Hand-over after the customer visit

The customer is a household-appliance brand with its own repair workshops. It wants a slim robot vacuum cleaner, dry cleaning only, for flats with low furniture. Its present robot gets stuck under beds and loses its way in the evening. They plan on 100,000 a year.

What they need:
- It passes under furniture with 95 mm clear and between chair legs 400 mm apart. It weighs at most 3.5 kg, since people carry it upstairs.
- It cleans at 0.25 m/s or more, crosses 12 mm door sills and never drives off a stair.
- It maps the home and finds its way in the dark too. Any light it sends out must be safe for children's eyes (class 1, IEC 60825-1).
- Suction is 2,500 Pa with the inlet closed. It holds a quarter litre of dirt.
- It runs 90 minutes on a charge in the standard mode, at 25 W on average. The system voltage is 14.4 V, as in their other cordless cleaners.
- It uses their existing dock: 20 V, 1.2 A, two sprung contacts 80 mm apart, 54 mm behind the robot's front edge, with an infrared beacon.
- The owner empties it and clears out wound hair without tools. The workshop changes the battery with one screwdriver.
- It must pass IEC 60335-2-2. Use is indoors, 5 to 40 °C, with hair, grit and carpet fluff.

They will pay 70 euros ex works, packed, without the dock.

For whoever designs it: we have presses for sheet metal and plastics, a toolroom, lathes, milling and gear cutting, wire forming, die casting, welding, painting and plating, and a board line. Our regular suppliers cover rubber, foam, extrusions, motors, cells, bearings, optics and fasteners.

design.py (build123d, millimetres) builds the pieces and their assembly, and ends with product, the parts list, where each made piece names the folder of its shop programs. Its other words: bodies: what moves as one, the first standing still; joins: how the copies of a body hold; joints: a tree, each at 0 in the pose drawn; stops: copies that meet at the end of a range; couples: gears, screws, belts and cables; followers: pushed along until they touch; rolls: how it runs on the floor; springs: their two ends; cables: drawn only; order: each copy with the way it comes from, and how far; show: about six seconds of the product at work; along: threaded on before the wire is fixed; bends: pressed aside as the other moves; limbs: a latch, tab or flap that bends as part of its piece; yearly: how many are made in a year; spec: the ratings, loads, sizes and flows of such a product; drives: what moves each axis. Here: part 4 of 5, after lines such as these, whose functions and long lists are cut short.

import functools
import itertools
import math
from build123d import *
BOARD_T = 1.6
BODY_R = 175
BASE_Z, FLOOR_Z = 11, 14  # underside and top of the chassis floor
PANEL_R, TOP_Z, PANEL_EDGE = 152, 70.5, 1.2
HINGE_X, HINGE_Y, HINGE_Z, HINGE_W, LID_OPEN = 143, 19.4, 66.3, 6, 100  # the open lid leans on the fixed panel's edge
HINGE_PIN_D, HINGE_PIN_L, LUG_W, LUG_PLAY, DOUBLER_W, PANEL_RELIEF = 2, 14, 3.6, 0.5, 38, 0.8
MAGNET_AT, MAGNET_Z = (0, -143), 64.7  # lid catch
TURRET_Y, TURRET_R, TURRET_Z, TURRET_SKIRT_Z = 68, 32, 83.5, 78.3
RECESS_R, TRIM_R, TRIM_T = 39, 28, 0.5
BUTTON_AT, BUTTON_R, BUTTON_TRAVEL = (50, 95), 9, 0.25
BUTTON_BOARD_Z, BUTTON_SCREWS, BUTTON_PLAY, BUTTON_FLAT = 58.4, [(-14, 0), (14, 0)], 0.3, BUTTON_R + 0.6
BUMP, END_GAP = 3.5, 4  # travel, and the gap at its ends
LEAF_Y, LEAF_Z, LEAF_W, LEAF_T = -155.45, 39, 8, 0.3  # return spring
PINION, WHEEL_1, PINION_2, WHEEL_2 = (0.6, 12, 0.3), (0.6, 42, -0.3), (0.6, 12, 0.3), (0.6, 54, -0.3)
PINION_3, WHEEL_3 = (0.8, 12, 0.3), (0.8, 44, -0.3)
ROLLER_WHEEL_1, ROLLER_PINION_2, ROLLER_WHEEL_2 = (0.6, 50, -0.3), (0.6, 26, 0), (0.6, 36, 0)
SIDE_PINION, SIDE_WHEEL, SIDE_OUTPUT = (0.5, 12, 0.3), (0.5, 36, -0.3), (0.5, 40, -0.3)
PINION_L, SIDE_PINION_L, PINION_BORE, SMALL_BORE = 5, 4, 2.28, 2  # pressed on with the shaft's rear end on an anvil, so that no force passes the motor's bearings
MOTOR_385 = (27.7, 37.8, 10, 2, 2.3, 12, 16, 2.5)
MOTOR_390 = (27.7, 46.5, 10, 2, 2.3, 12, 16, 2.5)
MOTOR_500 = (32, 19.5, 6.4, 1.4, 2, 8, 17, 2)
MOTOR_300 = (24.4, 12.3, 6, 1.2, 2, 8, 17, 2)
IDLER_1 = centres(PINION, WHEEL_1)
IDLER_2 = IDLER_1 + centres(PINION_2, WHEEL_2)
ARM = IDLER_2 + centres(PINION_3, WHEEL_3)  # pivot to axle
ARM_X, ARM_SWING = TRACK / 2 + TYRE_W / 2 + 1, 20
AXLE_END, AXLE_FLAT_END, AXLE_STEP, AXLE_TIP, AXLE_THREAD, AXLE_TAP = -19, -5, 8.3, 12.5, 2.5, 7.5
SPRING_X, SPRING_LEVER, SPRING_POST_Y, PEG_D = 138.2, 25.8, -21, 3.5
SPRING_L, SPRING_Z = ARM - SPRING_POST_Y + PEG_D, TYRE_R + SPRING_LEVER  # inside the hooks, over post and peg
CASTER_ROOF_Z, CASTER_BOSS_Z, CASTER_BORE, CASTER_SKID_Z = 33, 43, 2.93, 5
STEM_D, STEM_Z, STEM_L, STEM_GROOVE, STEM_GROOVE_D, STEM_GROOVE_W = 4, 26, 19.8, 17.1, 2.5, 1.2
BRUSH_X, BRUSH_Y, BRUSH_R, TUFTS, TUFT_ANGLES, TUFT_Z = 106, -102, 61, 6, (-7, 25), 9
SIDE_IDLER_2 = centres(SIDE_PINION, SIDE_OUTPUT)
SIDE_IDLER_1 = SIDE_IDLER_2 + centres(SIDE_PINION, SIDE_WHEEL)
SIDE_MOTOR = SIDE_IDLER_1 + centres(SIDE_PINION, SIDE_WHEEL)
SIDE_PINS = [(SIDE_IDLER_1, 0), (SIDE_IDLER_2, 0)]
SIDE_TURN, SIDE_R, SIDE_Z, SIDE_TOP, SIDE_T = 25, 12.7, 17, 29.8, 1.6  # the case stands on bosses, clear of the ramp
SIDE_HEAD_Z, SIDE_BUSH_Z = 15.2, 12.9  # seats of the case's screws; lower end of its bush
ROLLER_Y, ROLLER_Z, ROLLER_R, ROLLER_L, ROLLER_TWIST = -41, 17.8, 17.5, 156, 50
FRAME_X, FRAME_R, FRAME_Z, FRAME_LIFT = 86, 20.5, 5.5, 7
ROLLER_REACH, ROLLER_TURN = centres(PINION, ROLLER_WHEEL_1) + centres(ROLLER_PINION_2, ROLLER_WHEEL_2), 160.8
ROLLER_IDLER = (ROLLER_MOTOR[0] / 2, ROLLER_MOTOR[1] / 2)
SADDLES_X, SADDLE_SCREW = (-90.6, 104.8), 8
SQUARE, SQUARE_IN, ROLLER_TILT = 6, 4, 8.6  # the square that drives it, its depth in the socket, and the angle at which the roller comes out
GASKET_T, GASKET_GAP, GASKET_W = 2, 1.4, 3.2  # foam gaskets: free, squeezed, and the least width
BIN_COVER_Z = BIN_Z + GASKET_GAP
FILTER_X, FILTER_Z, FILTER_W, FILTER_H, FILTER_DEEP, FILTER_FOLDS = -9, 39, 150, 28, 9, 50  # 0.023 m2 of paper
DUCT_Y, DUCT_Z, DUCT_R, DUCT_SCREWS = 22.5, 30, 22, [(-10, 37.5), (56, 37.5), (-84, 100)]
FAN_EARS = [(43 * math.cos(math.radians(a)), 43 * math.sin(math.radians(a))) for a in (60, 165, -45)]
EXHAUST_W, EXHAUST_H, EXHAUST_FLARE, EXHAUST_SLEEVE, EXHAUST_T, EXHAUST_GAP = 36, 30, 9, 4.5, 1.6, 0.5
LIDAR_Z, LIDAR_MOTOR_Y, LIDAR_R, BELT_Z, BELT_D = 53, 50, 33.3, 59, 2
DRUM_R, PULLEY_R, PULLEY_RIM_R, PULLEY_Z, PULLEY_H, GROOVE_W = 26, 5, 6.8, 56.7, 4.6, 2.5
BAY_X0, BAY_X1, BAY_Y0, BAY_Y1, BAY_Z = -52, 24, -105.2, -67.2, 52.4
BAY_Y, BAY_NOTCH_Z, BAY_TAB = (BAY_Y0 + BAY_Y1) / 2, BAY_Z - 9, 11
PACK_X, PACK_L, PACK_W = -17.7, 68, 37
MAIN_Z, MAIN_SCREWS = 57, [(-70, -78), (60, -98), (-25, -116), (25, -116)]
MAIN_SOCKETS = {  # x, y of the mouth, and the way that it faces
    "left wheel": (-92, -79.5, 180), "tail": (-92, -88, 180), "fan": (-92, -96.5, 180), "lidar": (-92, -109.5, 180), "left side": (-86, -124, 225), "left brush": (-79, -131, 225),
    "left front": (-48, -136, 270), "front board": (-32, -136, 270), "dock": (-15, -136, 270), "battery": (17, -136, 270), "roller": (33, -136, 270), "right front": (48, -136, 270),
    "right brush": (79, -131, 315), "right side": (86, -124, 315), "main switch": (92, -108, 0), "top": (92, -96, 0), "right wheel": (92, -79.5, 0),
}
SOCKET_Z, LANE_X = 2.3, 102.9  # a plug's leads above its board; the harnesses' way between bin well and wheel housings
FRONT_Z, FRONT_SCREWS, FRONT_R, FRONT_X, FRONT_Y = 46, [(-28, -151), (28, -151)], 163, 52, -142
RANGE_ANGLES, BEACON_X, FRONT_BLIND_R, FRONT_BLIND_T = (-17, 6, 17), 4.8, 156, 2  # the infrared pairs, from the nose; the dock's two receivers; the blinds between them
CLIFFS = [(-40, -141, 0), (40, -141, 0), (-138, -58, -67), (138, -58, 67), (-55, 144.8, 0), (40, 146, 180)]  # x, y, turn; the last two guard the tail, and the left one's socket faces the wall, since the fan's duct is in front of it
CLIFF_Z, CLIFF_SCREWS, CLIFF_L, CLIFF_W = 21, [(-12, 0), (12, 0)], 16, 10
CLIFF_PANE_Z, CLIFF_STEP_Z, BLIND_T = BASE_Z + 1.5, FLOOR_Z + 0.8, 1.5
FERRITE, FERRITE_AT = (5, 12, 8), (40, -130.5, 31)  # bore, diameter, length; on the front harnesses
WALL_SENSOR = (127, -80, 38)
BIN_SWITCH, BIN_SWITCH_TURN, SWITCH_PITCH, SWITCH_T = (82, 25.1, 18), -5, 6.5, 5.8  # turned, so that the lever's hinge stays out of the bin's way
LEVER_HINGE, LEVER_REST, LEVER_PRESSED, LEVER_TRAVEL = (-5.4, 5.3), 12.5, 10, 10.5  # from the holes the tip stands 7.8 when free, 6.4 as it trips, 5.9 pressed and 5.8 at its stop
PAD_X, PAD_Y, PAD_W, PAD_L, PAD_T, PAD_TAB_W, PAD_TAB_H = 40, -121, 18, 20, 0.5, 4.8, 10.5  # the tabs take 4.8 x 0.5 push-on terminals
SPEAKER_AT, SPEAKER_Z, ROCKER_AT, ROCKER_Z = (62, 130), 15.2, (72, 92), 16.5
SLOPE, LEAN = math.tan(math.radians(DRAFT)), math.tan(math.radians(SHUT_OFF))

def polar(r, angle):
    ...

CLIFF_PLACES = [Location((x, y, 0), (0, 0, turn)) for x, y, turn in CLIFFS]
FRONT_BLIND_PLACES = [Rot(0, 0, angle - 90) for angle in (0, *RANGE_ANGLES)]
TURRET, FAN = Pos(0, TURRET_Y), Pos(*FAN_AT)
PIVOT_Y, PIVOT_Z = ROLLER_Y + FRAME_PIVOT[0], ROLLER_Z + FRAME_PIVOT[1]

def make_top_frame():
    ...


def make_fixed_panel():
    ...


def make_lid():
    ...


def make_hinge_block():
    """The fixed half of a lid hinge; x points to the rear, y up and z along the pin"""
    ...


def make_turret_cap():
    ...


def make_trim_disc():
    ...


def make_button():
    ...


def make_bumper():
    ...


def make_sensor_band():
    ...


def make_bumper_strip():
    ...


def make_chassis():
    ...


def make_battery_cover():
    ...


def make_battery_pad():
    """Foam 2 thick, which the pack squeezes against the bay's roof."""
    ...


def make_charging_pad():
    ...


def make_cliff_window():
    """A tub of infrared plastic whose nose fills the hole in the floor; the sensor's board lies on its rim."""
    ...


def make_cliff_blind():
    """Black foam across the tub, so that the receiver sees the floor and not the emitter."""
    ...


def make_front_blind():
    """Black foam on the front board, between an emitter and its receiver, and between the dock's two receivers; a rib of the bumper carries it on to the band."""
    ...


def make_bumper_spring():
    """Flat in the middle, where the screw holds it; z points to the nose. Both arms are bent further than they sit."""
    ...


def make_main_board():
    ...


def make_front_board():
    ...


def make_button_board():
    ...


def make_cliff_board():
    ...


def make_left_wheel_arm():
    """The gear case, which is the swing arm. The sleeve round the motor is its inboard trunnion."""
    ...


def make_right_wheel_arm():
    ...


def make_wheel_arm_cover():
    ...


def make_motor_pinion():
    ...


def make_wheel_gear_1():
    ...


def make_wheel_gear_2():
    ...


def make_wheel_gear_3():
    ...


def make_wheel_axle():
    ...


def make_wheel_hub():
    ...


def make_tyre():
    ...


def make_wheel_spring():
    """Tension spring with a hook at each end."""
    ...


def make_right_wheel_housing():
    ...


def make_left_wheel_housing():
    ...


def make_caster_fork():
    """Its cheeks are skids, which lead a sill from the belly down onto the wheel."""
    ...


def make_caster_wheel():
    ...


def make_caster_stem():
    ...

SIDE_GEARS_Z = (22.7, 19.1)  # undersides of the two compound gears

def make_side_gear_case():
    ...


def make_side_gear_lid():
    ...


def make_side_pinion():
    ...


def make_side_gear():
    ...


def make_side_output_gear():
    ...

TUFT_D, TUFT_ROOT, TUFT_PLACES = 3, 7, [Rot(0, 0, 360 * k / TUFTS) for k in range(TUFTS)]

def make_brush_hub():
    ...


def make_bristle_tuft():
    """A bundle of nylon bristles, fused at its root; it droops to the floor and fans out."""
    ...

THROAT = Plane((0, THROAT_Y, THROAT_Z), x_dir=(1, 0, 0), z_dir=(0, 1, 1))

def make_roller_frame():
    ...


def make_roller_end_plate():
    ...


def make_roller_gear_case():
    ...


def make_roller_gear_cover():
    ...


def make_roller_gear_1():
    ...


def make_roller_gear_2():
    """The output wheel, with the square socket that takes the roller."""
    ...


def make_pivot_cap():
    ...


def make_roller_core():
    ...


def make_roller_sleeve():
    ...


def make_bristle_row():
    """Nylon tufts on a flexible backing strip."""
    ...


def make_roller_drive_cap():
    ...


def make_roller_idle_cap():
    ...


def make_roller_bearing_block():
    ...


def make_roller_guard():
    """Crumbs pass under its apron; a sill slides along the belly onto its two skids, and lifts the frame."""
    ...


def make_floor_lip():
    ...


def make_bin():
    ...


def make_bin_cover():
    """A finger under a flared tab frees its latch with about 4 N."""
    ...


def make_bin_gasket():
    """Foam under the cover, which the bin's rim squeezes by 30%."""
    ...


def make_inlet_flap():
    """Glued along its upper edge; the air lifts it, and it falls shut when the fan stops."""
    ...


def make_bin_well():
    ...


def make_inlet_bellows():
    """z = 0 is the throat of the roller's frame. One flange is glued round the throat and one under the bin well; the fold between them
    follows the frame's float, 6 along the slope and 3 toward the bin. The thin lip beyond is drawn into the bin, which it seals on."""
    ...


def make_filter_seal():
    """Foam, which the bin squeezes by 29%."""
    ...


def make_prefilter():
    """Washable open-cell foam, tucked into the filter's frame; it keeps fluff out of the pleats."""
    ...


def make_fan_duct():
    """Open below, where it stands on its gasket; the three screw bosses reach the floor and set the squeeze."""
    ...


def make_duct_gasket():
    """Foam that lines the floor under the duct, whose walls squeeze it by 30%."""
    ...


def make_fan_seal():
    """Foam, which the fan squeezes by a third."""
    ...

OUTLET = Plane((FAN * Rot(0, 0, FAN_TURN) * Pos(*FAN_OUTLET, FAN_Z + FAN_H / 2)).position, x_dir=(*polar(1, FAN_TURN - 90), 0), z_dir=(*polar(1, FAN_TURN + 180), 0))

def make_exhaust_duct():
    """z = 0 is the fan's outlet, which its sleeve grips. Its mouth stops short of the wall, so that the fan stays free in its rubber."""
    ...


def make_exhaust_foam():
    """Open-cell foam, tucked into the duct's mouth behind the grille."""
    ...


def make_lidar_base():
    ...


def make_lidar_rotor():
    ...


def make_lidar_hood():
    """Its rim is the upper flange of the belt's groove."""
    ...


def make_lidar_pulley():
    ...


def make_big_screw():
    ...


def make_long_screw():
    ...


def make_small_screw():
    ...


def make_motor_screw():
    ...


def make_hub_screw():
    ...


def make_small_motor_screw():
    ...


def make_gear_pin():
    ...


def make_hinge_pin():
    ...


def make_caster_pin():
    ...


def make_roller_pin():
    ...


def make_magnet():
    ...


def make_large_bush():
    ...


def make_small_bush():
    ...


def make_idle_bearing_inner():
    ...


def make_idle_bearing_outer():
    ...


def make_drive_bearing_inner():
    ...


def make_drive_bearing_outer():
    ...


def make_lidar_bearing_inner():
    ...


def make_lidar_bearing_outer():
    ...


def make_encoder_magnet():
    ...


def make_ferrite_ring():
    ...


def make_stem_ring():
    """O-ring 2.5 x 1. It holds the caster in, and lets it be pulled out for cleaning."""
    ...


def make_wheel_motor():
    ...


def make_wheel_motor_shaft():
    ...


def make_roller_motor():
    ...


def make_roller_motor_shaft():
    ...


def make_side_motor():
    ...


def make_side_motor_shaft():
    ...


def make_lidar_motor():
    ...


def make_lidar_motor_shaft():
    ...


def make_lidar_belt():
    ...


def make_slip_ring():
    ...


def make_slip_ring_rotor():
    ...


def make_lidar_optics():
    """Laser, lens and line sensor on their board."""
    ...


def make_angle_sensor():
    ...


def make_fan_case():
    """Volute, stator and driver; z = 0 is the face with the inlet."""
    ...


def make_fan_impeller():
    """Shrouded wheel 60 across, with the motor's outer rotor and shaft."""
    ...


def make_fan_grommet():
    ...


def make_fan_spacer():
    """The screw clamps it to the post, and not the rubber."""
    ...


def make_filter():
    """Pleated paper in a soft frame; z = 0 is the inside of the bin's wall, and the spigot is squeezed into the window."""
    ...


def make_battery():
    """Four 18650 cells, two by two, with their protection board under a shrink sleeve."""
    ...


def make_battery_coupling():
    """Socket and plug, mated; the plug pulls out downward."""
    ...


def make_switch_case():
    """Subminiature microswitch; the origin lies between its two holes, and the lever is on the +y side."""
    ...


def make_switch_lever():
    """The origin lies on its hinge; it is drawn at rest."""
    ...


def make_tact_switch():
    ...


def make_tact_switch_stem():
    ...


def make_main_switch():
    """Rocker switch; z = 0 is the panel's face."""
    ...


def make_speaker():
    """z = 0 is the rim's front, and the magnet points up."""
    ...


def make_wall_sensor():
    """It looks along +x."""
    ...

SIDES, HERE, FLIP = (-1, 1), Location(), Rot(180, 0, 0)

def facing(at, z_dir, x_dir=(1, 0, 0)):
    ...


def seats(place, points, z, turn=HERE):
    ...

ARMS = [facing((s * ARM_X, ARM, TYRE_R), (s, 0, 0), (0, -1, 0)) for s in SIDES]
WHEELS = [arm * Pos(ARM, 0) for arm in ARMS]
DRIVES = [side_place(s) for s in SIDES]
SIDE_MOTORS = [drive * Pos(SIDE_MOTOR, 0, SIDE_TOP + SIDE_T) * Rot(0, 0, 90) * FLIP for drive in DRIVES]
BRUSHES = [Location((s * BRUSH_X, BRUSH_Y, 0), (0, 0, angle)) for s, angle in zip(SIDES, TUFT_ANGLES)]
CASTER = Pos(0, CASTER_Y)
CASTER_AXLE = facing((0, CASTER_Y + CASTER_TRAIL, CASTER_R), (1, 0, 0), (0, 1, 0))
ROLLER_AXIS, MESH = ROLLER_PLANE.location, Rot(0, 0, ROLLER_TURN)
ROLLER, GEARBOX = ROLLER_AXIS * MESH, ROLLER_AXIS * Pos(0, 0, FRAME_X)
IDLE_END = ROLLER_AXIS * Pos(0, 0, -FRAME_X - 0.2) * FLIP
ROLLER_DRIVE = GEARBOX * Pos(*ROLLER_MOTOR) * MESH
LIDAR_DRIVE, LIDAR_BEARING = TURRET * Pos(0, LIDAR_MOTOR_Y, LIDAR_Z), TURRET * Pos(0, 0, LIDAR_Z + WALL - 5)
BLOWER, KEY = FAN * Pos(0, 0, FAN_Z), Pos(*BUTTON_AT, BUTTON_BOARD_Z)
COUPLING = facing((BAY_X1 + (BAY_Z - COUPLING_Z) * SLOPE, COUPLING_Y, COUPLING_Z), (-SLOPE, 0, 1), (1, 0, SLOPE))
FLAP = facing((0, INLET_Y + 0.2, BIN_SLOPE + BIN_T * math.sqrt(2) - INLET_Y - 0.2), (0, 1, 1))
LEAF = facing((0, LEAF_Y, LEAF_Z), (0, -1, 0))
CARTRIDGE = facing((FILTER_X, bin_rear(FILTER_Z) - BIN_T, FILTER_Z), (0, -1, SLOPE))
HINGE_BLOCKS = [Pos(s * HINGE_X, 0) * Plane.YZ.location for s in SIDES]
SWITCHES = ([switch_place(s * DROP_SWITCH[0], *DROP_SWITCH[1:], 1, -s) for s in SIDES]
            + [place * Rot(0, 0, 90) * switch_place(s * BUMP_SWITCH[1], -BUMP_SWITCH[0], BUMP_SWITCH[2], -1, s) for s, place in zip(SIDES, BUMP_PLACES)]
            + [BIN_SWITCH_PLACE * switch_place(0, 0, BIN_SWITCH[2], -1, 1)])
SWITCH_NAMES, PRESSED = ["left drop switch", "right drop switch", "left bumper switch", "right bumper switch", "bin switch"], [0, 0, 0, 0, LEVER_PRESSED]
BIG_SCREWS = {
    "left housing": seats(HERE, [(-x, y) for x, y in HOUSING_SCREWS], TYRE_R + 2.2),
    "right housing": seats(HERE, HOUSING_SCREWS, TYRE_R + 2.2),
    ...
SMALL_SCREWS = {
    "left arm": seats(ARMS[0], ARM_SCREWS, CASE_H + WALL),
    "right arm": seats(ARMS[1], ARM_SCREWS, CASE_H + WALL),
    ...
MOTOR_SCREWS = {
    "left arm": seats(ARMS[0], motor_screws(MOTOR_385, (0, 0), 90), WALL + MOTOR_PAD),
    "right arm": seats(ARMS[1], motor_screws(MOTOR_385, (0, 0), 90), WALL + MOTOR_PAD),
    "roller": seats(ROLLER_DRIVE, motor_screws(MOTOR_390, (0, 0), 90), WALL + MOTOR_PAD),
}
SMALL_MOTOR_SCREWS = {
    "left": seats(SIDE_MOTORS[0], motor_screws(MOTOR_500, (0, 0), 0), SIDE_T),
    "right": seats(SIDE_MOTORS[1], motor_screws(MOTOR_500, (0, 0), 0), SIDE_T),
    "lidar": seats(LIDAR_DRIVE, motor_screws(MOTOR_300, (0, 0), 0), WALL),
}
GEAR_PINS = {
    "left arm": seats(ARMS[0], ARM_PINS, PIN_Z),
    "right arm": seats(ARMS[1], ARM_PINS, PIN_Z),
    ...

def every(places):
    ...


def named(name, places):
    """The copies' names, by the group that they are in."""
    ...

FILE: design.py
if __name__ == "__main__":
    big_screw, small_screw, motor_screw, small_motor_screw, hub_screw = make_big_screw(), make_small_screw(), make_motor_screw(), make_small_motor_screw(), make_hub_screw()
    gear_pin, hinge_pin, magnet, large_bush, small_bush, grommet = make_gear_pin(), make_hinge_pin(), make_magnet(), make_large_bush(), make_small_bush(), make_fan_grommet()
    arm_cover, wheel_motor, wheel_shaft, encoder_magnet, motor_pinion = make_wheel_arm_cover(), make_wheel_motor(), make_wheel_motor_shaft(), make_encoder_magnet(), make_motor_pinion()
    gear_1, gear_2, gear_3, axle, hub, tyre, wheel_spring = make_wheel_gear_1(), make_wheel_gear_2(), make_wheel_gear_3(), make_wheel_axle(), make_wheel_hub(), make_tyre(), make_wheel_spring()
    side_case, side_lid, side_motor, side_shaft, side_pinion = make_side_gear_case(), make_side_gear_lid(), make_side_motor(), make_side_motor_shaft(), make_side_pinion()
    side_gear, side_output, brush_hub, tuft, bristle_row, pivot_cap = make_side_gear(), make_side_output_gear(), make_brush_hub(), make_bristle_tuft(), make_bristle_row(), make_pivot_cap()
    switch_case, switch_lever, charging_pad, cliff_window, cliff_board = make_switch_case(), make_switch_lever(), make_charging_pad(), make_cliff_window(), make_cliff_board()
    long_screw, spacer, blind, front_blind, hinge_block = make_long_screw(), make_fan_spacer(), make_cliff_blind(), make_front_blind(), make_hinge_block()
    assembly = Compound(children=[
        HERE * make_chassis(),  # Chassis-1
        HERE * make_top_frame(),  # Top frame-1
        HERE * make_fixed_panel(),  # Fixed panel-1
        HERE * make_lid(),  # Lid-1
        *[place * hinge_block for place in HINGE_BLOCKS],  # Hinge block
        *[facing((s * HINGE_X - HINGE_PIN_L / 2, HINGE_Y, HINGE_Z), (1, 0, 0), (0, 1, 0)) * hinge_pin for s in SIDES],  # Hinge pin
        *[Pos(*MAGNET_AT, z) * magnet for z in (MAGNET_Z - 3, MAGNET_Z + 0.4)],  # Magnet
        TURRET * make_turret_cap(),  # Turret cap-1
        TURRET * Pos(0, 0, TURRET_Z - TRIM_T) * make_trim_disc(),  # Trim disc-1
        Pos(*BUTTON_AT) * make_button(),  # Button-1
        HERE * make_bumper(),  # Bumper-1
        HERE * make_sensor_band(),  # Sensor band-1
        HERE * make_bumper_strip(),  # Bumper strip-1
        LEAF * make_bumper_spring(),  # Bumper spring-1
        HERE * make_left_wheel_housing(),  # Left wheel housing-1
        HERE * make_right_wheel_housing(),  # Right wheel housing-1
        ARMS[0] * make_left_wheel_arm(),  # Left wheel arm-1
        ARMS[1] * make_right_wheel_arm(),  # Right wheel arm-1
        *[arm * arm_cover for arm in ARMS],  # Wheel arm cover
        *[arm * Rot(0, 0, 90) * wheel_motor for arm in ARMS],  # Wheel motor
        *[arm * wheel_shaft for arm in ARMS],  # Wheel motor shaft
        *[arm * Pos(0, 0, -MOTOR_385[1] - 5.2) * encoder_magnet for arm in ARMS],  # Encoder magnet
        *[place * motor_pinion for place in (ARMS[0] * Pos(0, 0, 3.4), ARMS[1] * Pos(0, 0, 3.4), ROLLER_DRIVE * Pos(0, 0, 6.8))],  # Motor pinion
        *[arm * Pos(IDLER_1, 0) * gear_1 for arm in ARMS],  # Wheel gear 1
        *[arm * Pos(IDLER_2, 0) * gear_2 for arm in ARMS],  # Wheel gear 2
        *[wheel * gear_3 for wheel in WHEELS],  # Wheel gear 3
        *[wheel * axle for wheel in WHEELS],  # Wheel axle
        *[wheel * hub for wheel in WHEELS],  # Wheel hub
        *[wheel * tyre for wheel in WHEELS],  # Tyre
        *[wheel * Pos(0, 0, AXLE_END - 2) * FLIP * hub_screw for wheel in WHEELS],  # Hub screw
        *[wheel * Pos(0, 0, 8.6) * small_bush for wheel in WHEELS],  # Small bush
        *[place * large_bush for place in [wheel * Pos(0, 0, -4) for wheel in WHEELS] + [drive * Pos(0, 0, SIDE_BUSH_Z - 0.05) for drive in DRIVES]],  # Large bush
        *[facing((s * SPRING_X, SPRING_POST_Y - PEG_D / 2, SPRING_Z), (0, 1, 0)) * wheel_spring for s in SIDES],  # Wheel spring
        CASTER * make_caster_fork(),  # Caster fork-1
        CASTER * Pos(0, 0, STEM_Z) * make_caster_stem(),  # Caster stem-1
        CASTER * Pos(0, 0, STEM_Z + STEM_GROOVE + STEM_GROOVE_W / 2) * make_stem_ring(),  # Stem ring-1
        CASTER_AXLE * make_caster_wheel(),  # Caster wheel-1
        CASTER_AXLE * Pos(0, 0, -10) * make_caster_pin(),  # Caster pin-1
        *[drive * side_case for drive in DRIVES],  # Side gear case
        *[drive * side_lid for drive in DRIVES],  # Side gear lid
        *[place * side_motor for place in SIDE_MOTORS],  # Side motor
        *[place * side_shaft for place in SIDE_MOTORS],  # Side motor shaft
        *[drive * Pos(SIDE_MOTOR, 0, SIDE_TOP - 0.2 - SIDE_PINION_L) * side_pinion for drive in DRIVES],  # Side pinion
        *[drive * Pos(*at, z) * side_gear for drive in DRIVES for at, z in zip(SIDE_PINS, SIDE_GEARS_Z)],  # Side gear
        *[brush * side_output for brush in BRUSHES],  # Side output gear
        *[brush * brush_hub for brush in BRUSHES],  # Brush hub
        *[brush * place * tuft for brush in BRUSHES for place in TUFT_PLACES],  # Bristle tuft
        HERE * make_roller_frame(),  # Roller frame-1
        ROLLER_AXIS * Pos(0, 0, -FRAME_X) * make_roller_end_plate(),  # Roller end plate-1
        GEARBOX * make_roller_gear_case(),  # Roller gear case-1
        GEARBOX * make_roller_gear_cover(),  # Roller gear cover-1
        ROLLER_DRIVE * Rot(0, 0, 90) * make_roller_motor(),  # Roller motor-1
        ROLLER_DRIVE * make_roller_motor_shaft(),  # Roller motor shaft-1
        GEARBOX * Pos(*ROLLER_IDLER) * MESH * make_roller_gear_1(),  # Roller gear 1-1
        GEARBOX * MESH * make_roller_gear_2(),  # Roller gear 2-1
        GEARBOX * Pos(0, 0, -2.2) * make_drive_bearing_inner(),  # Drive bearing inner ring-1
        GEARBOX * Pos(0, 0, -2.2) * make_drive_bearing_outer(),  # Drive bearing outer ring-1
        ROLLER * make_roller_core(),  # Roller core-1
        ROLLER * make_roller_sleeve(),  # Roller sleeve-1
        *[ROLLER * Rot(0, 0, s * 90) * bristle_row for s in SIDES],  # Bristle row
        ROLLER * Pos(0, 0, ROLLER_L / 2) * make_roller_drive_cap(),  # Roller drive cap-1
        ROLLER * Pos(0, 0, -ROLLER_L / 2) * FLIP * make_roller_idle_cap(),  # Roller idle cap-1
        ROLLER * Pos(0, 0, 7 - FRAME_X) * FLIP * make_roller_pin(),  # Roller pin-1
        IDLE_END * make_idle_bearing_inner(),  # Idle bearing inner ring-1
        IDLE_END * make_idle_bearing_outer(),  # Idle bearing outer ring-1
        IDLE_END * make_roller_bearing_block(),  # Roller bearing block-1
        HERE * make_roller_guard(),  # Roller guard-1
        Pos(0, ROLLER_Y) * make_floor_lip(),  # Floor lip-1
        *[Pos(x, PIVOT_Y, PIVOT_Z) * pivot_cap for x in SADDLES_X],  # Pivot cap
        HERE * make_bin_well(),  # Bin well-1
        THROAT.location * make_inlet_bellows(),  # Inlet bellows-1
        HERE * make_bin(),  # Bin-1
        HERE * make_bin_cover(),  # Bin cover-1
        Pos(0, 0, BIN_COVER_Z - GASKET_T) * make_bin_gasket(),  # Bin gasket-1
        FLAP * make_inlet_flap(),  # Inlet flap-1
        CARTRIDGE * make_filter(),  # Filter-1
        CARTRIDGE * Pos(0, 0, FILTER_DEEP) * make_prefilter(),  # Prefilter-1
        facing((FILTER_X, DUCT_Y, FILTER_Z), (0, -1, SLOPE)) * make_filter_seal(),  # Filter seal-1
        Pos(0, 0, FLOOR_Z) * make_duct_gasket(),  # Duct gasket-1
        HERE * make_fan_duct(),  # Fan duct-1
        FAN * Pos(0, 0, DUCT_Z) * make_fan_seal(),  # Fan seal-1
        BLOWER * make_fan_case(),  # Fan case-1
        BLOWER * make_fan_impeller(),  # Fan impeller-1
        *[place * grommet for place in seats(BLOWER, FAN_EARS, 0)],  # Fan grommet
        *[place * spacer for place in seats(BLOWER, FAN_EARS, 0)],  # Fan spacer
        *[place * long_screw for place in seats(BLOWER, FAN_EARS, 4)],  # Long screw
        OUTLET.location * make_exhaust_duct(),  # Exhaust duct-1
        OUTLET.location * Pos(0, 0, EXHAUST_FLARE) * make_exhaust_foam(),  # Exhaust foam-1
        TURRET * make_lidar_base(),  # Lidar base-1
        LIDAR_BEARING * make_lidar_bearing_inner(),  # Lidar bearing inner ring-1
        LIDAR_BEARING * make_lidar_bearing_outer(),  # Lidar bearing outer ring-1
        TURRET * make_slip_ring(),  # Slip ring-1
        TURRET * make_slip_ring_rotor(),  # Slip ring rotor-1
        TURRET * make_lidar_rotor(),  # Lidar rotor-1
        TURRET * make_angle_sensor(),  # Angle sensor-1
        TURRET * make_lidar_optics(),  # Lidar optics-1
        TURRET * make_lidar_hood(),  # Lidar hood-1
        LIDAR_DRIVE * make_lidar_motor(),  # Lidar motor-1
        LIDAR_DRIVE * make_lidar_motor_shaft(),  # Lidar motor shaft-1
        TURRET * Pos(0, LIDAR_MOTOR_Y, PULLEY_Z) * make_lidar_pulley(),  # Lidar pulley-1
        TURRET * Pos(0, 0, BELT_Z) * make_lidar_belt(),  # Lidar belt-1
        Pos(PACK_X, BAY_Y, FLOOR_Z) * make_battery(),  # Battery-1
        Pos(PACK_X, BAY_Y, BAY_Z - 2) * make_battery_pad(),  # Battery pad-1
        COUPLING * make_battery_coupling(),  # Battery coupling-1
        HERE * make_battery_cover(),  # Battery cover-1
        Pos(0, 0, MAIN_Z) * make_main_board(),  # Main board-1
        Pos(0, 0, FRONT_Z) * make_front_board(),  # Front board-1
        *[place * Pos(0, FRONT_BLIND_T / 2, FRONT_Z + BOARD_T) * Plane.XZ.location * front_blind for place in FRONT_BLIND_PLACES],  # Front blind
        KEY * make_button_board(),  # Button board-1
        KEY * Pos(0, 0, BOARD_T) * make_tact_switch(),  # Tact switch-1
        KEY * Pos(0, 0, BOARD_T) * make_tact_switch_stem(),  # Tact switch stem-1
        *[place * cliff_window for place in CLIFF_PLACES],  # Cliff window
        *[place * Pos(-0.6, 0, CLIFF_PANE_Z) * Plane.YZ.location * blind for place in CLIFF_PLACES],  # Cliff blind
        *[place * Pos(0, 0, CLIFF_Z) * cliff_board for place in CLIFF_PLACES],  # Cliff board
        *[Pos(s * FERRITE_AT[0], *FERRITE_AT[1:]) * make_ferrite_ring() for s in SIDES],  # Ferrite ring
        Pos(*WALL_SENSOR) * make_wall_sensor(),  # Wall sensor-1
        *[place * switch_case for place in SWITCHES],  # Microswitch
        *[place * Pos(*LEVER_HINGE) * Rot(0, 0, -angle) * switch_lever for place, angle in zip(SWITCHES, PRESSED)],  # Switch lever
        *[Pos(s * PAD_X, PAD_Y, BASE_Z - PAD_T) * charging_pad for s in SIDES],  # Charging pad
        Pos(*SPEAKER_AT, SPEAKER_Z) * make_speaker(),  # Speaker-1
        Pos(*ROCKER_AT, ROCKER_Z) * FLIP * make_main_switch(),  # Main switch-1
        *[place * gear_pin for place in every(GEAR_PINS)],  # Gear pin
        *[place * motor_screw for place in every(MOTOR_SCREWS)],  # Motor screw
        *[place * small_motor_screw for place in every(SMALL_MOTOR_SCREWS)],  # Small motor screw
        *[place * big_screw for place in every(BIG_SCREWS)],  # Big screw
        *[place * small_screw for place in every(SMALL_SCREWS)],  # Small screw
    ])


# The product
UP, DOWN, LEFT, RIGHT, AHEAD, BEHIND = [0, 0, 1], [0, 0, -1], [-1, 0, 0], [1, 0, 0], [0, -1, 0], [0, 1, 0]
BIGS, SMALLS, PINS = named("Big screw", BIG_SCREWS), named("Small screw", SMALL_SCREWS), named("Gear pin", GEAR_PINS)
MOTOR_FIXINGS, SMALL_MOTOR_FIXINGS = named("Motor screw", MOTOR_SCREWS), named("Small motor screw", SMALL_MOTOR_SCREWS)
FRONT_BLINDS = named("Front blind", {"all": FRONT_BLIND_PLACES})["all"]
HANDS = [(1, -1, "left"), (2, 1, "right")]  # copy number, side, word
BLACK, GLOSS, GREY, WHITE = "#17171a plastic", "#08080a gloss plastic", "dark grey plastic", "white plastic"
FIREPROOF, NYLON, POM = "PC-ABS V0", "PA6-GF30", "acetal (POM)"
SUCTION_MOTOR = "brushless motor with centrifugal fan, 14.4 V 25 W, 30000 rpm, 2500 Pa, with driver and speed signal"
LEVER_SWITCH = "subminiature microswitch 12.8 x 5.8 with plain lever, operating position 6.4, 0.8 N, 30 V 1 A, on a lead with plug"


def made(material, finish, *names, **more):
    return {name: {"folder": name.lower().replace(" ", "_"), "material": material, "finish": finish, **more} for name in names}


def bought(name, material, finish, grams, **more):
    return {"bought": name, "material": material, "finish": finish, "grams": grams, **more}


def motor_unit(piece, name, motor, grams, shaft_grams):
    threads = [{"male": False, "d": motor[7], "pitch": {2: 0.4, 2.5: 0.45}[motor[7]], "from": [x, 0, 0], "to": [x, 0, -4]} for x in (-motor[6] / 2, motor[6] / 2)]
    return {piece: bought(name, "steel", "zinc steel", grams, threads=threads), piece + " shaft": bought(name, "steel", "steel", shaft_grams)}


def bearing_unit(piece, name):
    return {f"{piece} {ring} ring": {"bought": name} for ring in ("inner", "outer")}


def copies(number, *names):
    return [f"{name}-{number}" for name in names]


def series(name, first, last):
    return [f"{name}-{k}" for k in range(first, last + 1)]


def point(place, x=0, y=0, z=0):
    return [round(v, 3) for v in (place * Pos(x, y, z)).position]


def hinge(name, on, at, axis, **more):
    return {"name": name, "type": "hinge", "on": on, "moves": name, "at": at, "axis": axis, **more}


def slide(name, at, axis, travel, **more):
    return {"name": name, "type": "slide", "on": "chassis", "moves": name, "at": at, "axis": axis, "range": [0, travel], **more}


def mesh(follows, drive, follower, driver, between):
    return {"follows": follows, "drive": drive, "ratio": -driver[1] / follower[1], "between": between}


def put(names, way, travel):
    return {"put": [names] if isinstance(names, str) else names, "from": way, "travel": travel}


def group(name, first, *steps):
    return {"group": name, "steps": [{"put": [first] if isinstance(first, str) else first}, *steps]}


pieces = {
    **made(FIREPROOF, BLACK, "Chassis", "Top frame", "Bumper", "Bumper strip", "Battery cover", "Turret cap"),
    **made("PC", GLOSS, "Fixed panel", "Lid", "Button", "Sensor band", "Cliff window"),
    **made("PC", BLACK, "Lidar base", "Lidar rotor", "Lidar hood"),
    **made("PC", "clear", "Bin", "Bin cover"),
    **made("PC-ABS", BLACK, "Left wheel housing", "Right wheel housing", "Bin well", "Fan duct", "Exhaust duct"),
    **made("PC-ABS", GREY, "Wheel hub", "Roller guard"),
    **made("ABS", GREY, "Roller core", "Roller drive cap", "Roller idle cap"),
    **made(NYLON, BLACK, "Left wheel arm", "Right wheel arm", "Wheel arm cover", "Caster fork", "Pivot cap", "Side gear case", "Side gear lid", "Roller frame", "Roller end plate",
           "Roller gear case", "Roller gear cover"),
    **made("PA6", BLACK, "Brush hub", "Caster wheel"),
    **made(POM, WHITE, "Wheel gear 1", "Wheel gear 2", "Wheel gear 3", "Side gear", "Side output gear", "Roller gear 1", "Roller gear 2"),
    **made(POM, GREY, "Roller bearing block", "Hinge block"),
    **made("rubber NR", "black rubber", "Tyre"),
    **made("TPE", "dark grey rubber", "Inlet bellows", "Floor lip"),
    **made("rubber EPDM", "black rubber", "Roller sleeve", "Inlet flap"),
    **made("foam", "black foam", "Bin gasket", "Filter seal", "Duct gasket", "Fan seal", "Exhaust foam", "Prefilter", "Battery pad", "Cliff blind", "Front blind"),
    **made("aluminium 5052-H32", "aluminium", "Trim disc"),
    **made("stainless spring steel 301", "stainless steel", "Bumper spring", flexible=True),
    **made("spring steel", "steel", "Wheel spring"),
    **made("brass C260", "nickel", "Charging pad"),
    **made("brass C360", "brass", "Motor pinion", "Side pinion", "Lidar pulley"),
    **made("stainless steel 303", "stainless steel", "Wheel axle"),
    **made("stainless steel 304", "stainless steel", "Caster stem"),
    **made("FR4", "green plastic", "Main board", "Front board", "Button board", "Cliff board"),
    **motor_unit("Wheel motor", "small brushed DC motor 385, 12 V, 9500 rpm, with Hall encoder board", MOTOR_385, 78, 1.8),
    **motor_unit("Roller motor", "small brushed DC motor 390, 12 V, 9500 rpm, 12 W", MOTOR_390, 94.5, 0.5),
    **motor_unit("Side motor", "flat brushed DC motor RF-500, 12 V, 5600 rpm, 2 W, with knurled shaft", MOTOR_500, 45, 0.3),
    **motor_unit("Lidar motor", "flat brushed DC motor RF-300, 6 V, 5000 rpm, 0.4 W, with knurled shaft", MOTOR_300, 21.6, 0.3),
    **bearing_unit("Idle bearing", "BEARING 683"),
    **bearing_unit("Lidar bearing", "BEARING 6803"),
    "Drive bearing inner ring": bought("ball bearing 6701-2RS, 12 x 18 x 4", "steel", "steel", 1.2),
    "Drive bearing outer ring": bought("ball bearing 6701-2RS, 12 x 18 x 4", "steel", "steel", 1.9),
    "Fan case": bought(SUCTION_MOTOR, "PA6-GF30", BLACK, 105),
    "Fan impeller": bought(SUCTION_MOTOR, "PA6-GF30", GREY, 35),
    "Fan grommet": bought("rubber grommet 4 x 6 x 2", "rubber", "black rubber", 0.2),
    "Fan spacer": bought("flanged spacer 3.1 x 4 x 4.5", "steel", "zinc steel", 0.35),
    "Encoder magnet": bought("ferrite ring magnet 14 x 2.3 x 2.5, 14 poles", "ferrite", "black plastic", 1.6),  # 7 pairs: the two sensors, 90 degrees apart, switch in quadrature
    "Ferrite ring": bought("ferrite sleeve 12 x 5 x 8", "ferrite", GREY, 3.6),
    "Large bush": bought("sintered bronze bush 6 x 10 x 6", "sintered bronze", "bronze", 2),
    "Small bush": bought("sintered bronze bush 4 x 8 x 4", "sintered bronze", "bronze", 1),
    "Lidar belt": bought("endless rubber cord 2 mm, 200 long, for light drives", "rubber NBR", "black rubber", 0.8),
    "Slip ring": bought("capsule slip ring 12.4, 4 wires, 2 A", "ABS", BLACK, 5),
    "Slip ring rotor": bought("capsule slip ring 12.4, 4 wires, 2 A", "ABS", BLACK, 1),
    "Lidar optics": bought("laser triangulation sensor module, 785 nm class 1, 5 V 0.7 W", "PC", BLACK, 14),
    "Angle sensor": bought("slotted optical sensor, 2.6 gap, 5 V, with lead", "PC", BLACK, 0.3),
    "Wall sensor": bought("infrared distance sensor module, 3.3 V", "FR4", BLACK, 2),
    "Battery": bought("lithium-ion battery pack 4S1P 18650, 14.4 V 3500 mAh, with protection board and thermistor", "steel", "blue plastic", 217),
    "Battery coupling": bought("Micro-Fit 3.0 plug and socket, wire to wire, 3 ways, 5 A", "PA6", BLACK, 1.5),
    "Filter": bought("pleated HEPA filter 150 x 28 x 14 in a rubber frame", "rubber", WHITE, 24),
    "Bristle tuft": bought("tuft of nylon bristles 0.2, 54 long", "PA6", "#1c1a18 plastic", 0.4, flexible=True),
    "Bristle row": bought("strip of nylon bristles 0.2, 156 long, 7.7 high", "PA6", GREY, 2, flexible=True),
    "Microswitch": bought(LEVER_SWITCH, "PBT-GF30", BLACK, 0.6),
    "Switch lever": bought(LEVER_SWITCH, "stainless steel", "stainless steel", 0.1),
    "Tact switch": bought("tactile switch 6 x 6 x 5, surface mount, 1.6 N", "PA6", BLACK, 0.2),
    "Tact switch stem": bought("tactile switch 6 x 6 x 5, surface mount, 1.6 N", "PA6", BLACK, 0.03),
    "Speaker": bought("mylar loudspeaker 28 x 5, 8 ohm, 1 W", "steel", "zinc steel", 5.5),
    "Main switch": {"bought": "SWITCH rocker"},
    "Magnet": {"bought": "MAGNET 6x3"},
    "Stem ring": {"bought": "ORING 2.5x1"},
    "Hinge pin": {"bought": "ISO2338 2x14"},
    "Gear pin": {"bought": "ISO2338 2x14"},
    "Roller pin": bought("knurled pin 3 x 10, knurled at one end", "stainless steel", "stainless steel", 0.55),
    "Caster pin": bought("knurled pin 3 x 20, knurled at one end", "stainless steel", "stainless steel", 1.1),
    "Long screw": {"bought": "TAPPING 2.9x13"},
    "Big screw": {"bought": "TAPPING 2.9x9.5"},
    "Small screw": {"bought": "TAPPING 2.2x6.5"},
    # the machine screws are bought with a locking patch
    "Motor screw": {"bought": "ISO7045 M2.5x5"},
    "Hub screw": {"bought": "ISO7045 M2.5x8"},
    "Small motor screw": {"bought": "ISO7045 M2x4"},
}

bodies = {
    "chassis": ["Chassis-1"],
    "bumper": copies(1, "Bumper", "Sensor band", "Bumper strip") + SMALLS["bumper"],
    "lid": ["Lid-1", "Magnet-2"],
    "bin": copies(1, "Bin", "Bin cover", "Bin gasket", "Inlet flap", "Filter", "Prefilter"),
    "button": ["Button-1"],
    "key": ["Tact switch stem-1"],
    "caster": copies(1, "Caster fork", "Caster stem", "Stem ring", "Caster pin"),
    "caster wheel": ["Caster wheel-1"],
    "roller frame": copies(1, "Roller frame", "Roller end plate", "Roller gear case", "Roller gear cover", "Roller motor", "Drive bearing outer ring", "Idle bearing outer ring",
                           "Roller bearing block", "Roller guard", "Floor lip") + PINS["roller"] + MOTOR_FIXINGS["roller"] + SMALLS["roller gearbox"] + SMALLS["roller case"] + SMALLS["roller end"],
    "roller": copies(1, "Roller core", "Roller sleeve", "Roller drive cap", "Roller idle cap", "Roller pin", "Roller gear 2", "Drive bearing inner ring", "Idle bearing inner ring")
    + series("Bristle row", 1, 2),
    "roller idler": ["Roller gear 1-1"],
    "roller rotor": ["Roller motor shaft-1", "Motor pinion-3"],
    "fan": ["Fan impeller-1"],
    "lidar": copies(1, "Lidar rotor", "Lidar bearing inner ring", "Slip ring rotor", "Angle sensor", "Lidar optics", "Lidar hood") + SMALLS["optics"],
    "lidar pulley": ["Lidar motor shaft-1", "Lidar pulley-1"],
    **{name: [f"Switch lever-{k + 1}"] for k, name in enumerate(SWITCH_NAMES)},
}

joins = [
    ["Fixed panel-1", "Top frame-1", "glue"], ["Trim disc-1", "Turret cap-1", "glue"], ["Sensor band-1", "Bumper-1", "glue"],
    ["Magnet-1", "Top frame-1", "glue"], ["Magnet-2", "Lid-1", "glue"], *[[f"Hinge pin-{k}", f"Hinge block-{k}", "press"] for k, _, _ in HANDS],
    ["Caster stem-1", "Caster fork-1", "press"], ["Caster pin-1", "Caster fork-1", "press"],
    ["Stem ring-1", "Caster stem-1", "snap"],  # stretched into its groove
    ["Roller guard-1", "Roller frame-1", "snap"], ["Floor lip-1", "Roller guard-1", "glue"],
    *[[PINS["roller"][0], name, "press"] for name in copies(1, "Roller gear case", "Roller gear cover")], ["Motor pinion-3", "Roller motor shaft-1", "press"],
    ["Drive bearing outer ring-1", "Roller gear case-1", "glue"], ["Drive bearing inner ring-1", "Roller gear 2-1", "press"],
    ["Idle bearing outer ring-1", "Roller bearing block-1", "press"], ["Idle bearing inner ring-1", "Roller pin-1", "press"], ["Roller pin-1", "Roller idle cap-1", "press"],
    *[[name, "Roller core-1", "glue"] for name in copies(1, "Roller sleeve", "Roller drive cap", "Roller idle cap")],
    *[[name, "Roller sleeve-1", "glue"] for name in series("Bristle row", 1, 2)],
    ["Bin cover-1", "Bin-1", "snap"], ["Bin gasket-1", "Bin cover-1", "glue"], ["Inlet flap-1", "Bin-1", "glue"], ["Filter-1", "Bin-1", "press"], ["Prefilter-1", "Filter-1", "press"],
    ["Inlet bellows-1", "Bin well-1", "glue"],
    ["Duct gasket-1", "Chassis-1", "glue"], ["Filter seal-1", "Fan duct-1", "glue"], ["Fan seal-1", "Fan duct-1", "glue"], ["Exhaust duct-1", "Fan case-1", "glue"], ["Exhaust foam-1", "Exhaust duct-1", "press"],
    ["Lidar bearing outer ring-1", "Lidar base-1", "glue"], ["Lidar bearing inner ring-1", "Lidar rotor-1", "glue"], ["Slip ring-1", "Lidar base-1", "glue"],
    ["Slip ring rotor-1", "Lidar rotor-1", "glue"], ["Angle sensor-1", "Lidar rotor-1", "glue"], ["Lidar hood-1", "Lidar rotor-1", "glue"], ["Lidar pulley-1", "Lidar motor shaft-1", "press"],
    ["Battery pad-1", "Battery-1", "glue"], ["Tact switch-1", "Button board-1", "solder"], ["Speaker-1", "Chassis-1", "glue"], ["Main switch-1", "Chassis-1", "snap"],
    *[[name, "Chassis-1", "glue"] for name in series("Charging pad", 1, 2) + series("Microswitch", 3, 5) + ["Battery coupling-1"]],
    *[[f"Cliff blind-{k}", f"Cliff window-{k}", "glue"] for k in range(1, len(CLIFFS) + 1)],
    *[[name, "Front board-1", "glue"] for name in FRONT_BLINDS],
]

joints = [
    slide("bumper", [0, -BODY_R, LEAF_Z], BEHIND, BUMP),  # it also floats sideways: a knock on a flank trips that side's switch after 1.4
    hinge("lid", "chassis", [0, HINGE_Y, HINGE_Z], LEFT, range=[0, LID_OPEN], holds_by="hand"),  # two magnets hold it shut, and its weight holds it open
    slide("bin", [0, 0, FLOOR_Z], UP, 60, comes_out=True, holds_by="hand", after={"lid": LID_OPEN}),
    slide("button", [*BUTTON_AT, TOP_Z], DOWN, BUTTON_TRAVEL, range=[-BUTTON_PLAY, BUTTON_TRAVEL]),
    slide("key", point(KEY, z=BOARD_T), DOWN, BUTTON_TRAVEL),
    hinge("caster", "chassis", point(CASTER, z=CASTER_ROOF_Z), UP),
    hinge("caster wheel", "caster", point(CASTER_AXLE), RIGHT),
    hinge("roller frame", "chassis", [0, PIVOT_Y, PIVOT_Z], RIGHT, range=[0, FRAME_LIFT], holds_by="load"),
    hinge("roller", "roller frame", point(ROLLER), RIGHT),
    hinge("roller idler", "roller frame", point(GEARBOX, *ROLLER_IDLER), RIGHT),
    hinge("roller rotor", "roller frame", point(ROLLER_DRIVE), RIGHT),
    hinge("fan", "chassis", point(BLOWER), UP),
    hinge("lidar", "chassis", point(LIDAR_BEARING), UP),
    hinge("lidar pulley", "chassis", point(LIDAR_DRIVE), UP),
    *[hinge(name, "chassis", point(place, *LEVER_HINGE, SWITCH_T / 2), [-round(v) for v in place.z_axis.direction], range=[-angle, LEVER_TRAVEL - angle])
      for name, place, angle in zip(SWITCH_NAMES, SWITCHES, PRESSED)],
]

stops = [
    {"joint": "bumper", "at": 0, "between": ["Bumper-1", "Top frame-1"]},
    {"joint": "bumper", "at": BUMP, "between": ["Bumper-1", "Chassis-1"]},
    {"joint": "lid", "at": 0, "between": ["Lid-1", "Top frame-1"]},
    {"joint": "lid", "at": LID_OPEN, "between": ["Lid-1", "Fixed panel-1"]},
    {"joint": "bin", "at": 0, "between": ["Bin-1", "Chassis-1"]},
    {"joint": "roller frame", "at": 0, "between": ["Roller end plate-1", "Chassis-1"]},
    {"joint": "roller frame", "at": FRAME_LIFT, "between": ["Roller frame-1", "Bin well-1"]},
]

couples = [
    mesh("roller idler", "roller", ROLLER_PINION_2, ROLLER_WHEEL_2, ["Roller gear 1-1", "Roller gear 2-1"]),
    mesh("roller rotor", "roller idler", PINION, ROLLER_WHEEL_1, ["Motor pinion-3", "Roller gear 1-1"]),
    {"follows": "lidar pulley", "drive": "lidar", "between": ["Lidar pulley-1", "Lidar rotor-1"], "belt": "Lidar belt-1"},
]

followers = [{"joint": name, "between": [f"Switch lever-{k + 1}", presser], "toward": -1}
             for k, (name, presser) in enumerate(zip(SWITCH_NAMES, copies(1, "Left wheel arm", "Right wheel arm", "Bumper", "Bumper", "Bin")))]
followers.append({"joint": "key", "between": ["Tact switch stem-1", "Button-1"], "toward": -1})

# Ratings at the joints: motor torque x ratio x 0.9 a gear stage
drives = [
    {"joint": "roller", "by": ["Roller motor-1", "Roller motor shaft-1"], "rated": 0.046, "peak": 0.09, "speed": 8100},
    {"joint": "fan", "by": ["Fan case-1", "Fan impeller-1"], "rated": 0.006, "peak": 0.01, "speed": 180000},
    {"joint": "lidar", "by": ["Lidar motor-1", "Lidar motor shaft-1"], "rated": 0.002, "peak": 0.006, "speed": 1800},
]
springs, wheel_modules, side_drives = [], [], []

for k, side, hand in HANDS:
    arm, wheel, brush, Hand = f"{hand} arm", f"{hand} wheel", f"{hand} brush", hand.capitalize()
    out, inward, pivot, drive = [side, 0, 0], [-side, 0, 0], ARMS[k - 1], DRIVES[k - 1]
    case, housing, tufts = f"{Hand} wheel arm-1", f"{Hand} wheel housing-1", series("Bristle tuft", TUFTS * (k - 1) + 1, TUFTS * k)
    cover, motor, shaft, magnet_name, pinion_name, first, second, third = copies(
        k, "Wheel arm cover", "Wheel motor", "Wheel motor shaft", "Encoder magnet", "Motor pinion", "Wheel gear 1", "Wheel gear 2", "Wheel gear 3")
    fast, slow, output, bush = f"Side gear-{2 * k - 1}", f"Side gear-{2 * k}", f"Side output gear-{k}", f"Large bush-{k + 2}"
    bodies |= {
        arm: [case, cover, motor, f"Large bush-{k}", f"Small bush-{k}"] + PINS[arm] + MOTOR_FIXINGS[arm] + SMALLS[arm],
        wheel: copies(k, "Wheel axle", "Wheel gear 3", "Wheel hub", "Tyre", "Hub screw"),
        wheel + " gear 2": [second], wheel + " gear 1": [first], wheel + " rotor": [shaft, pinion_name, magnet_name],
        brush: [output, f"Brush hub-{k}"] + tufts + SMALLS[brush],
        brush + " gear 2": [slow], brush + " gear 1": [fast], brush + " rotor": copies(k, "Side motor shaft", "Side pinion"),
    }
    joins += [[a, b, "press"] for a, b in [
        (f"Large bush-{k}", case), (f"Small bush-{k}", cover), (third, f"Wheel axle-{k}"), (bush, f"Side gear case-{k}"),
        (pinion_name, shaft), (f"Side pinion-{k}", f"Side motor shaft-{k}"),
        (f"Tyre-{k}", f"Wheel hub-{k}"),  # stretched on, and keyed by the hub's ribs
        *itertools.product(PINS[arm], (case, cover)), *itertools.product(PINS[f"{hand} gearbox"], copies(k, "Side gear case", "Side gear lid"))]]
    joins += [[name, f"Brush hub-{k}", "glue"] for name in tufts] + [[f"Microswitch-{k}", housing, "glue"], [magnet_name, shaft, "glue"]]
    joints += [
        hinge(arm, "chassis", point(pivot), RIGHT, range=[0, ARM_SWING], lifted=True),
        *[hinge(name, arm, point(pivot, x), RIGHT) for name, x in ((wheel, ARM), (wheel + " gear 2", IDLER_2), (wheel + " gear 1", IDLER_1), (wheel + " rotor", 0))],
        *[hinge(name, "chassis", point(drive, x, 0, SIDE_Z), UP) for name, x in ((brush, 0), (brush + " gear 2", SIDE_IDLER_2), (brush + " gear 1", SIDE_IDLER_1), (brush + " rotor", SIDE_MOTOR))],
    ]
    stops += [{"joint": arm, "at": at, "between": [case, housing]} for at in (0, ARM_SWING)]
    couples += [
        mesh(wheel + " gear 2", wheel, PINION_3, WHEEL_3, [second, third]),
        mesh(wheel + " gear 1", wheel + " gear 2", PINION_2, WHEEL_2, [first, second]),
        mesh(wheel + " rotor", wheel + " gear 1", PINION, WHEEL_1, [pinion_name, first]),
        mesh(brush + " gear 2", brush, SIDE_PINION, SIDE_OUTPUT, [slow, output]),
        mesh(brush + " gear 1", brush + " gear 2", SIDE_PINION, SIDE_WHEEL, [fast, slow]),
        mesh(brush + " rotor", brush + " gear 1", SIDE_PINION, SIDE_WHEEL, [f"Side pinion-{k}", fast]),
    ]
    drives += [
        {"joint": wheel, "by": [motor, shaft], "rated": 0.3, "peak": 0.5, "speed": 530},
        {"joint": brush, "by": copies(k, "Side motor", "Side motor shaft"), "rated": 0.025, "peak": 0.08, "speed": 960},
    ]
    springs.append({"copy": f"Wheel spring-{k}", "from": ["chassis", [side * SPRING_X, SPRING_POST_Y - PEG_D / 2, SPRING_Z]], "to": [arm, [side * SPRING_X, ARM + PEG_D / 2, SPRING_Z]]})
    wheel_modules += [
        group(wheel + " motor", [motor, shaft], put(pinion_name, out, 15), put(magnet_name, inward, 15)),
        group(wheel + " axle", f"Wheel axle-{k}", put(third, out, 20)),
        group(wheel + " cover", cover, put(f"Small bush-{k}", inward, 10)),
        group(wheel, f"Wheel hub-{k}", put(f"Tyre-{k}", out, 30)),
        group(arm, case, put(f"Large bush-{k}", inward, 35), put(PINS[arm], out, 20), put(f"@{wheel} motor", inward, 50), put(MOTOR_FIXINGS[arm], out, 20),
              put(f"@{wheel} axle", out, 40), put(first, out, 15), put(second, out, 15), put(f"@{wheel} cover", out, 10), put(SMALLS[arm], out, 12),
              put(f"@{wheel}", inward, 50), put(f"Hub screw-{k}", inward, 15)),
        group(f"{hand} housing", housing, put(copies(k, "Microswitch", "Switch lever"), UP, 20)),
        put(f"@{arm}", UP, 80), put(f"@{hand} housing", UP, 50), put(BIGS[f"{hand} housing"], UP, 40), put(f"Wheel spring-{k}", UP, 20),
    ]
    side_drives += [
        group(brush + " lid", f"Side gear lid-{k}", put(copies(k, "Side motor", "Side motor shaft"), UP, 15), put(SMALL_MOTOR_FIXINGS[hand], DOWN, 12), put(f"Side pinion-{k}", DOWN, 10)),
        group(brush + " drive", f"Side gear case-{k}", put(bush, DOWN, 10), put(PINS[f"{hand} gearbox"], UP, 20), put(output, UP, 25), put(slow, UP, 15), put(fast, UP, 15),
              put(f"@{brush} lid", UP, 15), put(SMALLS[f"{hand} gearbox"], UP, 30)),
        put(f"@{brush} drive", UP, 60), put(BIGS[brush], DOWN, 15),
        group(brush, f"Brush hub-{k}", put(tufts, UP, 12)),
        put(f"@{brush}", DOWN, 15), put(SMALLS[brush], DOWN, 15),
    ]

order = [
    {"put": ["Chassis-1"]},
    put(series("Charging pad", 1, 2), DOWN, 12), put("Main switch-1", DOWN, 30), put("Speaker-1", UP, 50),
    put(series("Cliff window", 1, 6), UP, 55), put(series("Cliff blind", 1, 6), UP, 50),
    put(series("Cliff board", 1, 6), UP, 45), put(SMALLS["cliff boards"], UP, 45), put(series("Ferrite ring", 1, 2), UP, 35),
    put("Bumper spring-1", AHEAD, 15), put(SMALLS["spring"], AHEAD, 15),
    group("caster", "Caster fork-1", put("Caster stem-1", UP, 12), put("Stem ring-1", UP, 6), put("Caster wheel-1", DOWN, 30), put("Caster pin-1", RIGHT, 35)),
    put("@caster", DOWN, 40),
    *wheel_modules,
    *side_drives,
    *[put(copies(k, "Microswitch", "Switch lever"), UP, 45) for k in (3, 4, 5)],
    group("roller motor", ["Roller motor-1", "Roller motor shaft-1"], put("Motor pinion-3", RIGHT, 15)),
    group("roller gearbox", "Roller gear case-1", put(copies(1, "Drive bearing inner ring", "Drive bearing outer ring"), RIGHT, 20), put(PINS["roller"], RIGHT, 20),
          put("@roller motor", LEFT, 20), put(MOTOR_FIXINGS["roller"], RIGHT, 20)),
    group("bearing block", "Roller bearing block-1", put(copies(1, "Idle bearing inner ring", "Idle bearing outer ring"), RIGHT, 8)),
    group("roller", "Roller core-1", put("Roller sleeve-1", RIGHT, ROLLER_L + 5), *[put(f"Bristle row-{k}", [0, *polar(1, ROLLER_TURN + side * 90)], 25) for k, side, _ in HANDS],
          put("Roller drive cap-1", RIGHT, 15), put("Roller idle cap-1", LEFT, 15), put("Roller pin-1", LEFT, 15), put("@bearing block", LEFT, 10)),
    group("guard", "Roller guard-1", put("Floor lip-1", DOWN, 10)),
    group("roller unit", "Roller frame-1", put("Roller end plate-1", LEFT, 10), put(SMALLS["roller end"], LEFT, 15), put("@roller gearbox", RIGHT, 50), put(SMALLS["roller case"], RIGHT, 25),
          put("Roller gear 2-1", RIGHT, 20), put("Roller gear 1-1", RIGHT, 15), put("Roller gear cover-1", RIGHT, 10), put(SMALLS["roller gearbox"], RIGHT, 15)),
    put("@roller unit", UP, 65), put(series("Pivot cap", 1, 2), UP, 50), put(SMALLS["pivot caps"], UP, 50),
    # the roller goes in as its owner changes it: square first, then the idle end is swung up
    {"put": ["@roller"], "turn": {"at": [FRAME_X - 1, ROLLER_Y, ROLLER_Z], "axis": AHEAD, "angle": ROLLER_TILT}, "path": [[-5.5, 0, -0.83], [0, 0, -50]]},
    put("@guard", DOWN, 20),
    group("bin well", "Bin well-1", put("Inlet bellows-1", [0, -1, -1], 30)),
    put("@bin well", UP, 60), put(BIGS["bin well"], UP, 20),
    put("Duct gasket-1", UP, 60), put("Fan duct-1", UP, 60), put(BIGS["duct"], DOWN, 15), {"put": ["Filter seal-1"], "path": [[0, -8, 0], [0, 0, 55]]}, put("Fan seal-1", UP, 35),
    group("fan", ["Fan case-1", "Fan impeller-1"], put(series("Fan grommet", 1, 3), UP, 35), put(series("Fan spacer", 1, 3), UP, 35),
          put("Exhaust duct-1", list(OUTLET.z_dir), 10), put("Exhaust foam-1", list(OUTLET.z_dir), 30)),
    put("@fan", UP, 45), put(series("Long screw", 1, 3), UP, 45),
    group("lidar head", "Lidar rotor-1", put("Angle sensor-1", DOWN, 15)),
    group("lidar", "Lidar base-1", put(copies(1, "Lidar bearing inner ring", "Lidar bearing outer ring"), UP, 20), put(["Slip ring-1", "Slip ring rotor-1"], UP, 25),
          put(["Lidar motor-1", "Lidar motor shaft-1"], DOWN, 25), put(SMALL_MOTOR_FIXINGS["lidar"], UP, 15), put("Lidar pulley-1", UP, 10), put("@lidar head", UP, 20),
          put("Lidar optics-1", UP, 10), put(SMALLS["optics"], UP, 25), put("Lidar hood-1", UP, 25),  # the leads are plugged into the optics before these are screwed down
          {"put": ["Lidar belt-1"], "in_place": "threaded"}),  # stretched over both pulleys
    put("@lidar", UP, 35), put(BIGS["lidar"], UP, 40),
    put("Wall sensor-1", UP, 40), put(SMALLS["wall sensor"], UP, 40), put("Front board-1", UP, 30), put(SMALLS["front board"], UP, 30), put(FRONT_BLINDS, UP, 20),
    put("Main board-1", UP, 30), put(BIGS["main board"], UP, 30),
    group("bin cover", "Bin cover-1", put("Bin gasket-1", DOWN, 15)),
    group("filter", "Filter-1", put("Prefilter-1", AHEAD, 8)),
    group("bin", "Bin-1", {"put": ["@filter"], "path": [[0, -3, 0], [0, 0, 50]]}, {"put": ["Inlet flap-1"], "path": [[0, 2, 2], [0, 0, 45]]}, put("@bin cover", UP, 20)),
    put("@bin", UP, 70),
    group("lid", "Lid-1", put("Magnet-2", DOWN, 10)),
    group("turret", "Turret cap-1", put("Trim disc-1", UP, 5)),
    group("key", "Button board-1", put(["Tact switch-1", "Tact switch stem-1"], UP, 5)),
    group("top", "Top frame-1", put("Magnet-1", UP, 15), put("@turret", UP, 10), put(BIGS["turret"], DOWN, 55), put("@key", DOWN, 50), put(SMALLS["button board"], DOWN, 50),
          put(series("Hinge block", 1, 2), DOWN, 50), put(SMALLS["hinges"], DOWN, 50), put("Button-1", UP, 25), put("Fixed panel-1", UP, 25), put("@lid", UP, 25),
          *[{"put": [f"Hinge pin-{k}"], "path": [[-side * (HINGE_PIN_L + 2), 0, 0], [0, 0, -55]]} for k, side, _ in HANDS]),
    put("@top", UP, 70), put(BIGS["top frame"], DOWN, 65),
    group("bumper", "Bumper-1", put("Sensor band-1", AHEAD, 130)),
    put("@bumper", UP, 70), put("Bumper strip-1", DOWN, 30), put(SMALLS["bumper"], DOWN, 30),
    group("battery", "Battery-1", put("Battery pad-1", UP, 5)),
    put("Battery coupling-1", DOWN, 40), put("@battery", DOWN, 60), put("Battery cover-1", DOWN, 20), put(SMALLS["battery cover"], DOWN, 20),
]


def sweeping(seconds, until, **more):
    turns = {"left brush": 540, "right brush": -540, "roller": 1440, "lidar": 720, "fan": 2880}
    return {"move": {**{joint: angle * until for joint, angle in turns.items()}, **more}, "seconds": seconds, "steady": True}


def lead(d, colour, *corners, start="chassis", end="chassis"):
    """A cable along straight runs, whose corners are rounded as far as the runs allow. Ribbons are given by their thickness."""
    corners = [Vector(corner) for corner in corners]
    runs = [b - a for a, b in zip(corners, corners[1:])]
    room = [run.length * (0.9 if k in (0, len(runs) - 1) else 0.49) for k, run in enumerate(runs)]
    ways, points = [run.normalized() for run in runs], []
    for k, corner in enumerate(corners[1:-1]):
        back = min(room[k], room[k + 1], 12)
        points += [(corner - ways[k] * back, ways[k]), (corner + ways[k + 1] * back, ways[k + 1])]
    points = [(corners[0], ways[0]), *points, (corners[-1], ways[-1])]
    on = [start] * (len(points) - 3) + [end] * 3 if start != end else [start] * len(points)
    return {"d": d, "finish": colour + " plastic", "through": [[body, [round(v, 2) for v in at], [round(v, 3) for v in way]] for body, (at, way) in zip(on, points)]}


def twin(d, colour, *corners, ends, **bodies):
    """A coloured and a black core side by side; from the last corner each goes on to one of the two ends."""
    corners, ends = [Vector(corner) for corner in corners], [Vector(end) for end in ends]
    path = [*corners, (ends[0] + ends[1]) / 2]
    ways = [(b - a).normalized() for a, b in zip(path, path[1:])]
    side, offsets = ways[0].cross(Vector(UP)) if abs(ways[0].Z) < 0.9 else Vector(RIGHT), []
    for before, after in zip(ways[:1] + ways, ways):
        for way in (before, (before + after).normalized()):
            side = (side - way * side.dot(way)).normalized()
        offsets.append(side * 0.55 * d)
    ends.sort(key=side.dot)
    return [lead(d, shade, *[corner + offset * s for corner, offset in zip(corners, offsets)], end, **bodies) for s, shade, end in zip(SIDES, (colour, "black"), ends)]


def plug(mouth, out, aside=0, on=Pos(0, 0, MAIN_Z)):
    """A place in a board's socket, and one straight ahead of it."""
    x, y, way = mouth
    return [point(on * Location((x, y, BOARD_T + SOCKET_Z), (0, 0, way)), ahead, aside) for ahead in (0, out)]


def under_board(socket, aside=0, out=4.6):
    """Out of a socket and down past the main board's edge."""
    mouth, (x, y, z) = plug(MAIN_SOCKETS[socket], out, aside)
    return [mouth, [x, y, z], [x, y, z - 2 * out]]


def lane(socket, z, y, aside=0):
    """Out of a side socket, and rearward at the height z as far as y."""
    mouth, (x, start, top) = plug(MAIN_SOCKETS[socket], LANE_X - abs(MAIN_SOCKETS[socket][0]), aside)
    return [mouth, [x, start, top - 1.5], [x, min(start + 24, -59), z], [x, y, z]]


def poles(place, apart, y=0, z=0):
    return [point(place, s * apart / 2, y, z) for s in SIDES]


def motor_tags(place, motor):
    return poles(place, 0.72 * motor[0], z=-motor[1] - 3.3)


def switch_tags(place):
    return poles(place * Pos(-2.54, 0), 5.08, -4.8, SWITCH_T / 2)


def socket_ends(mouth, on):
    return [plug(mouth, 0, s * 0.6, on)[0] for s in SIDES]
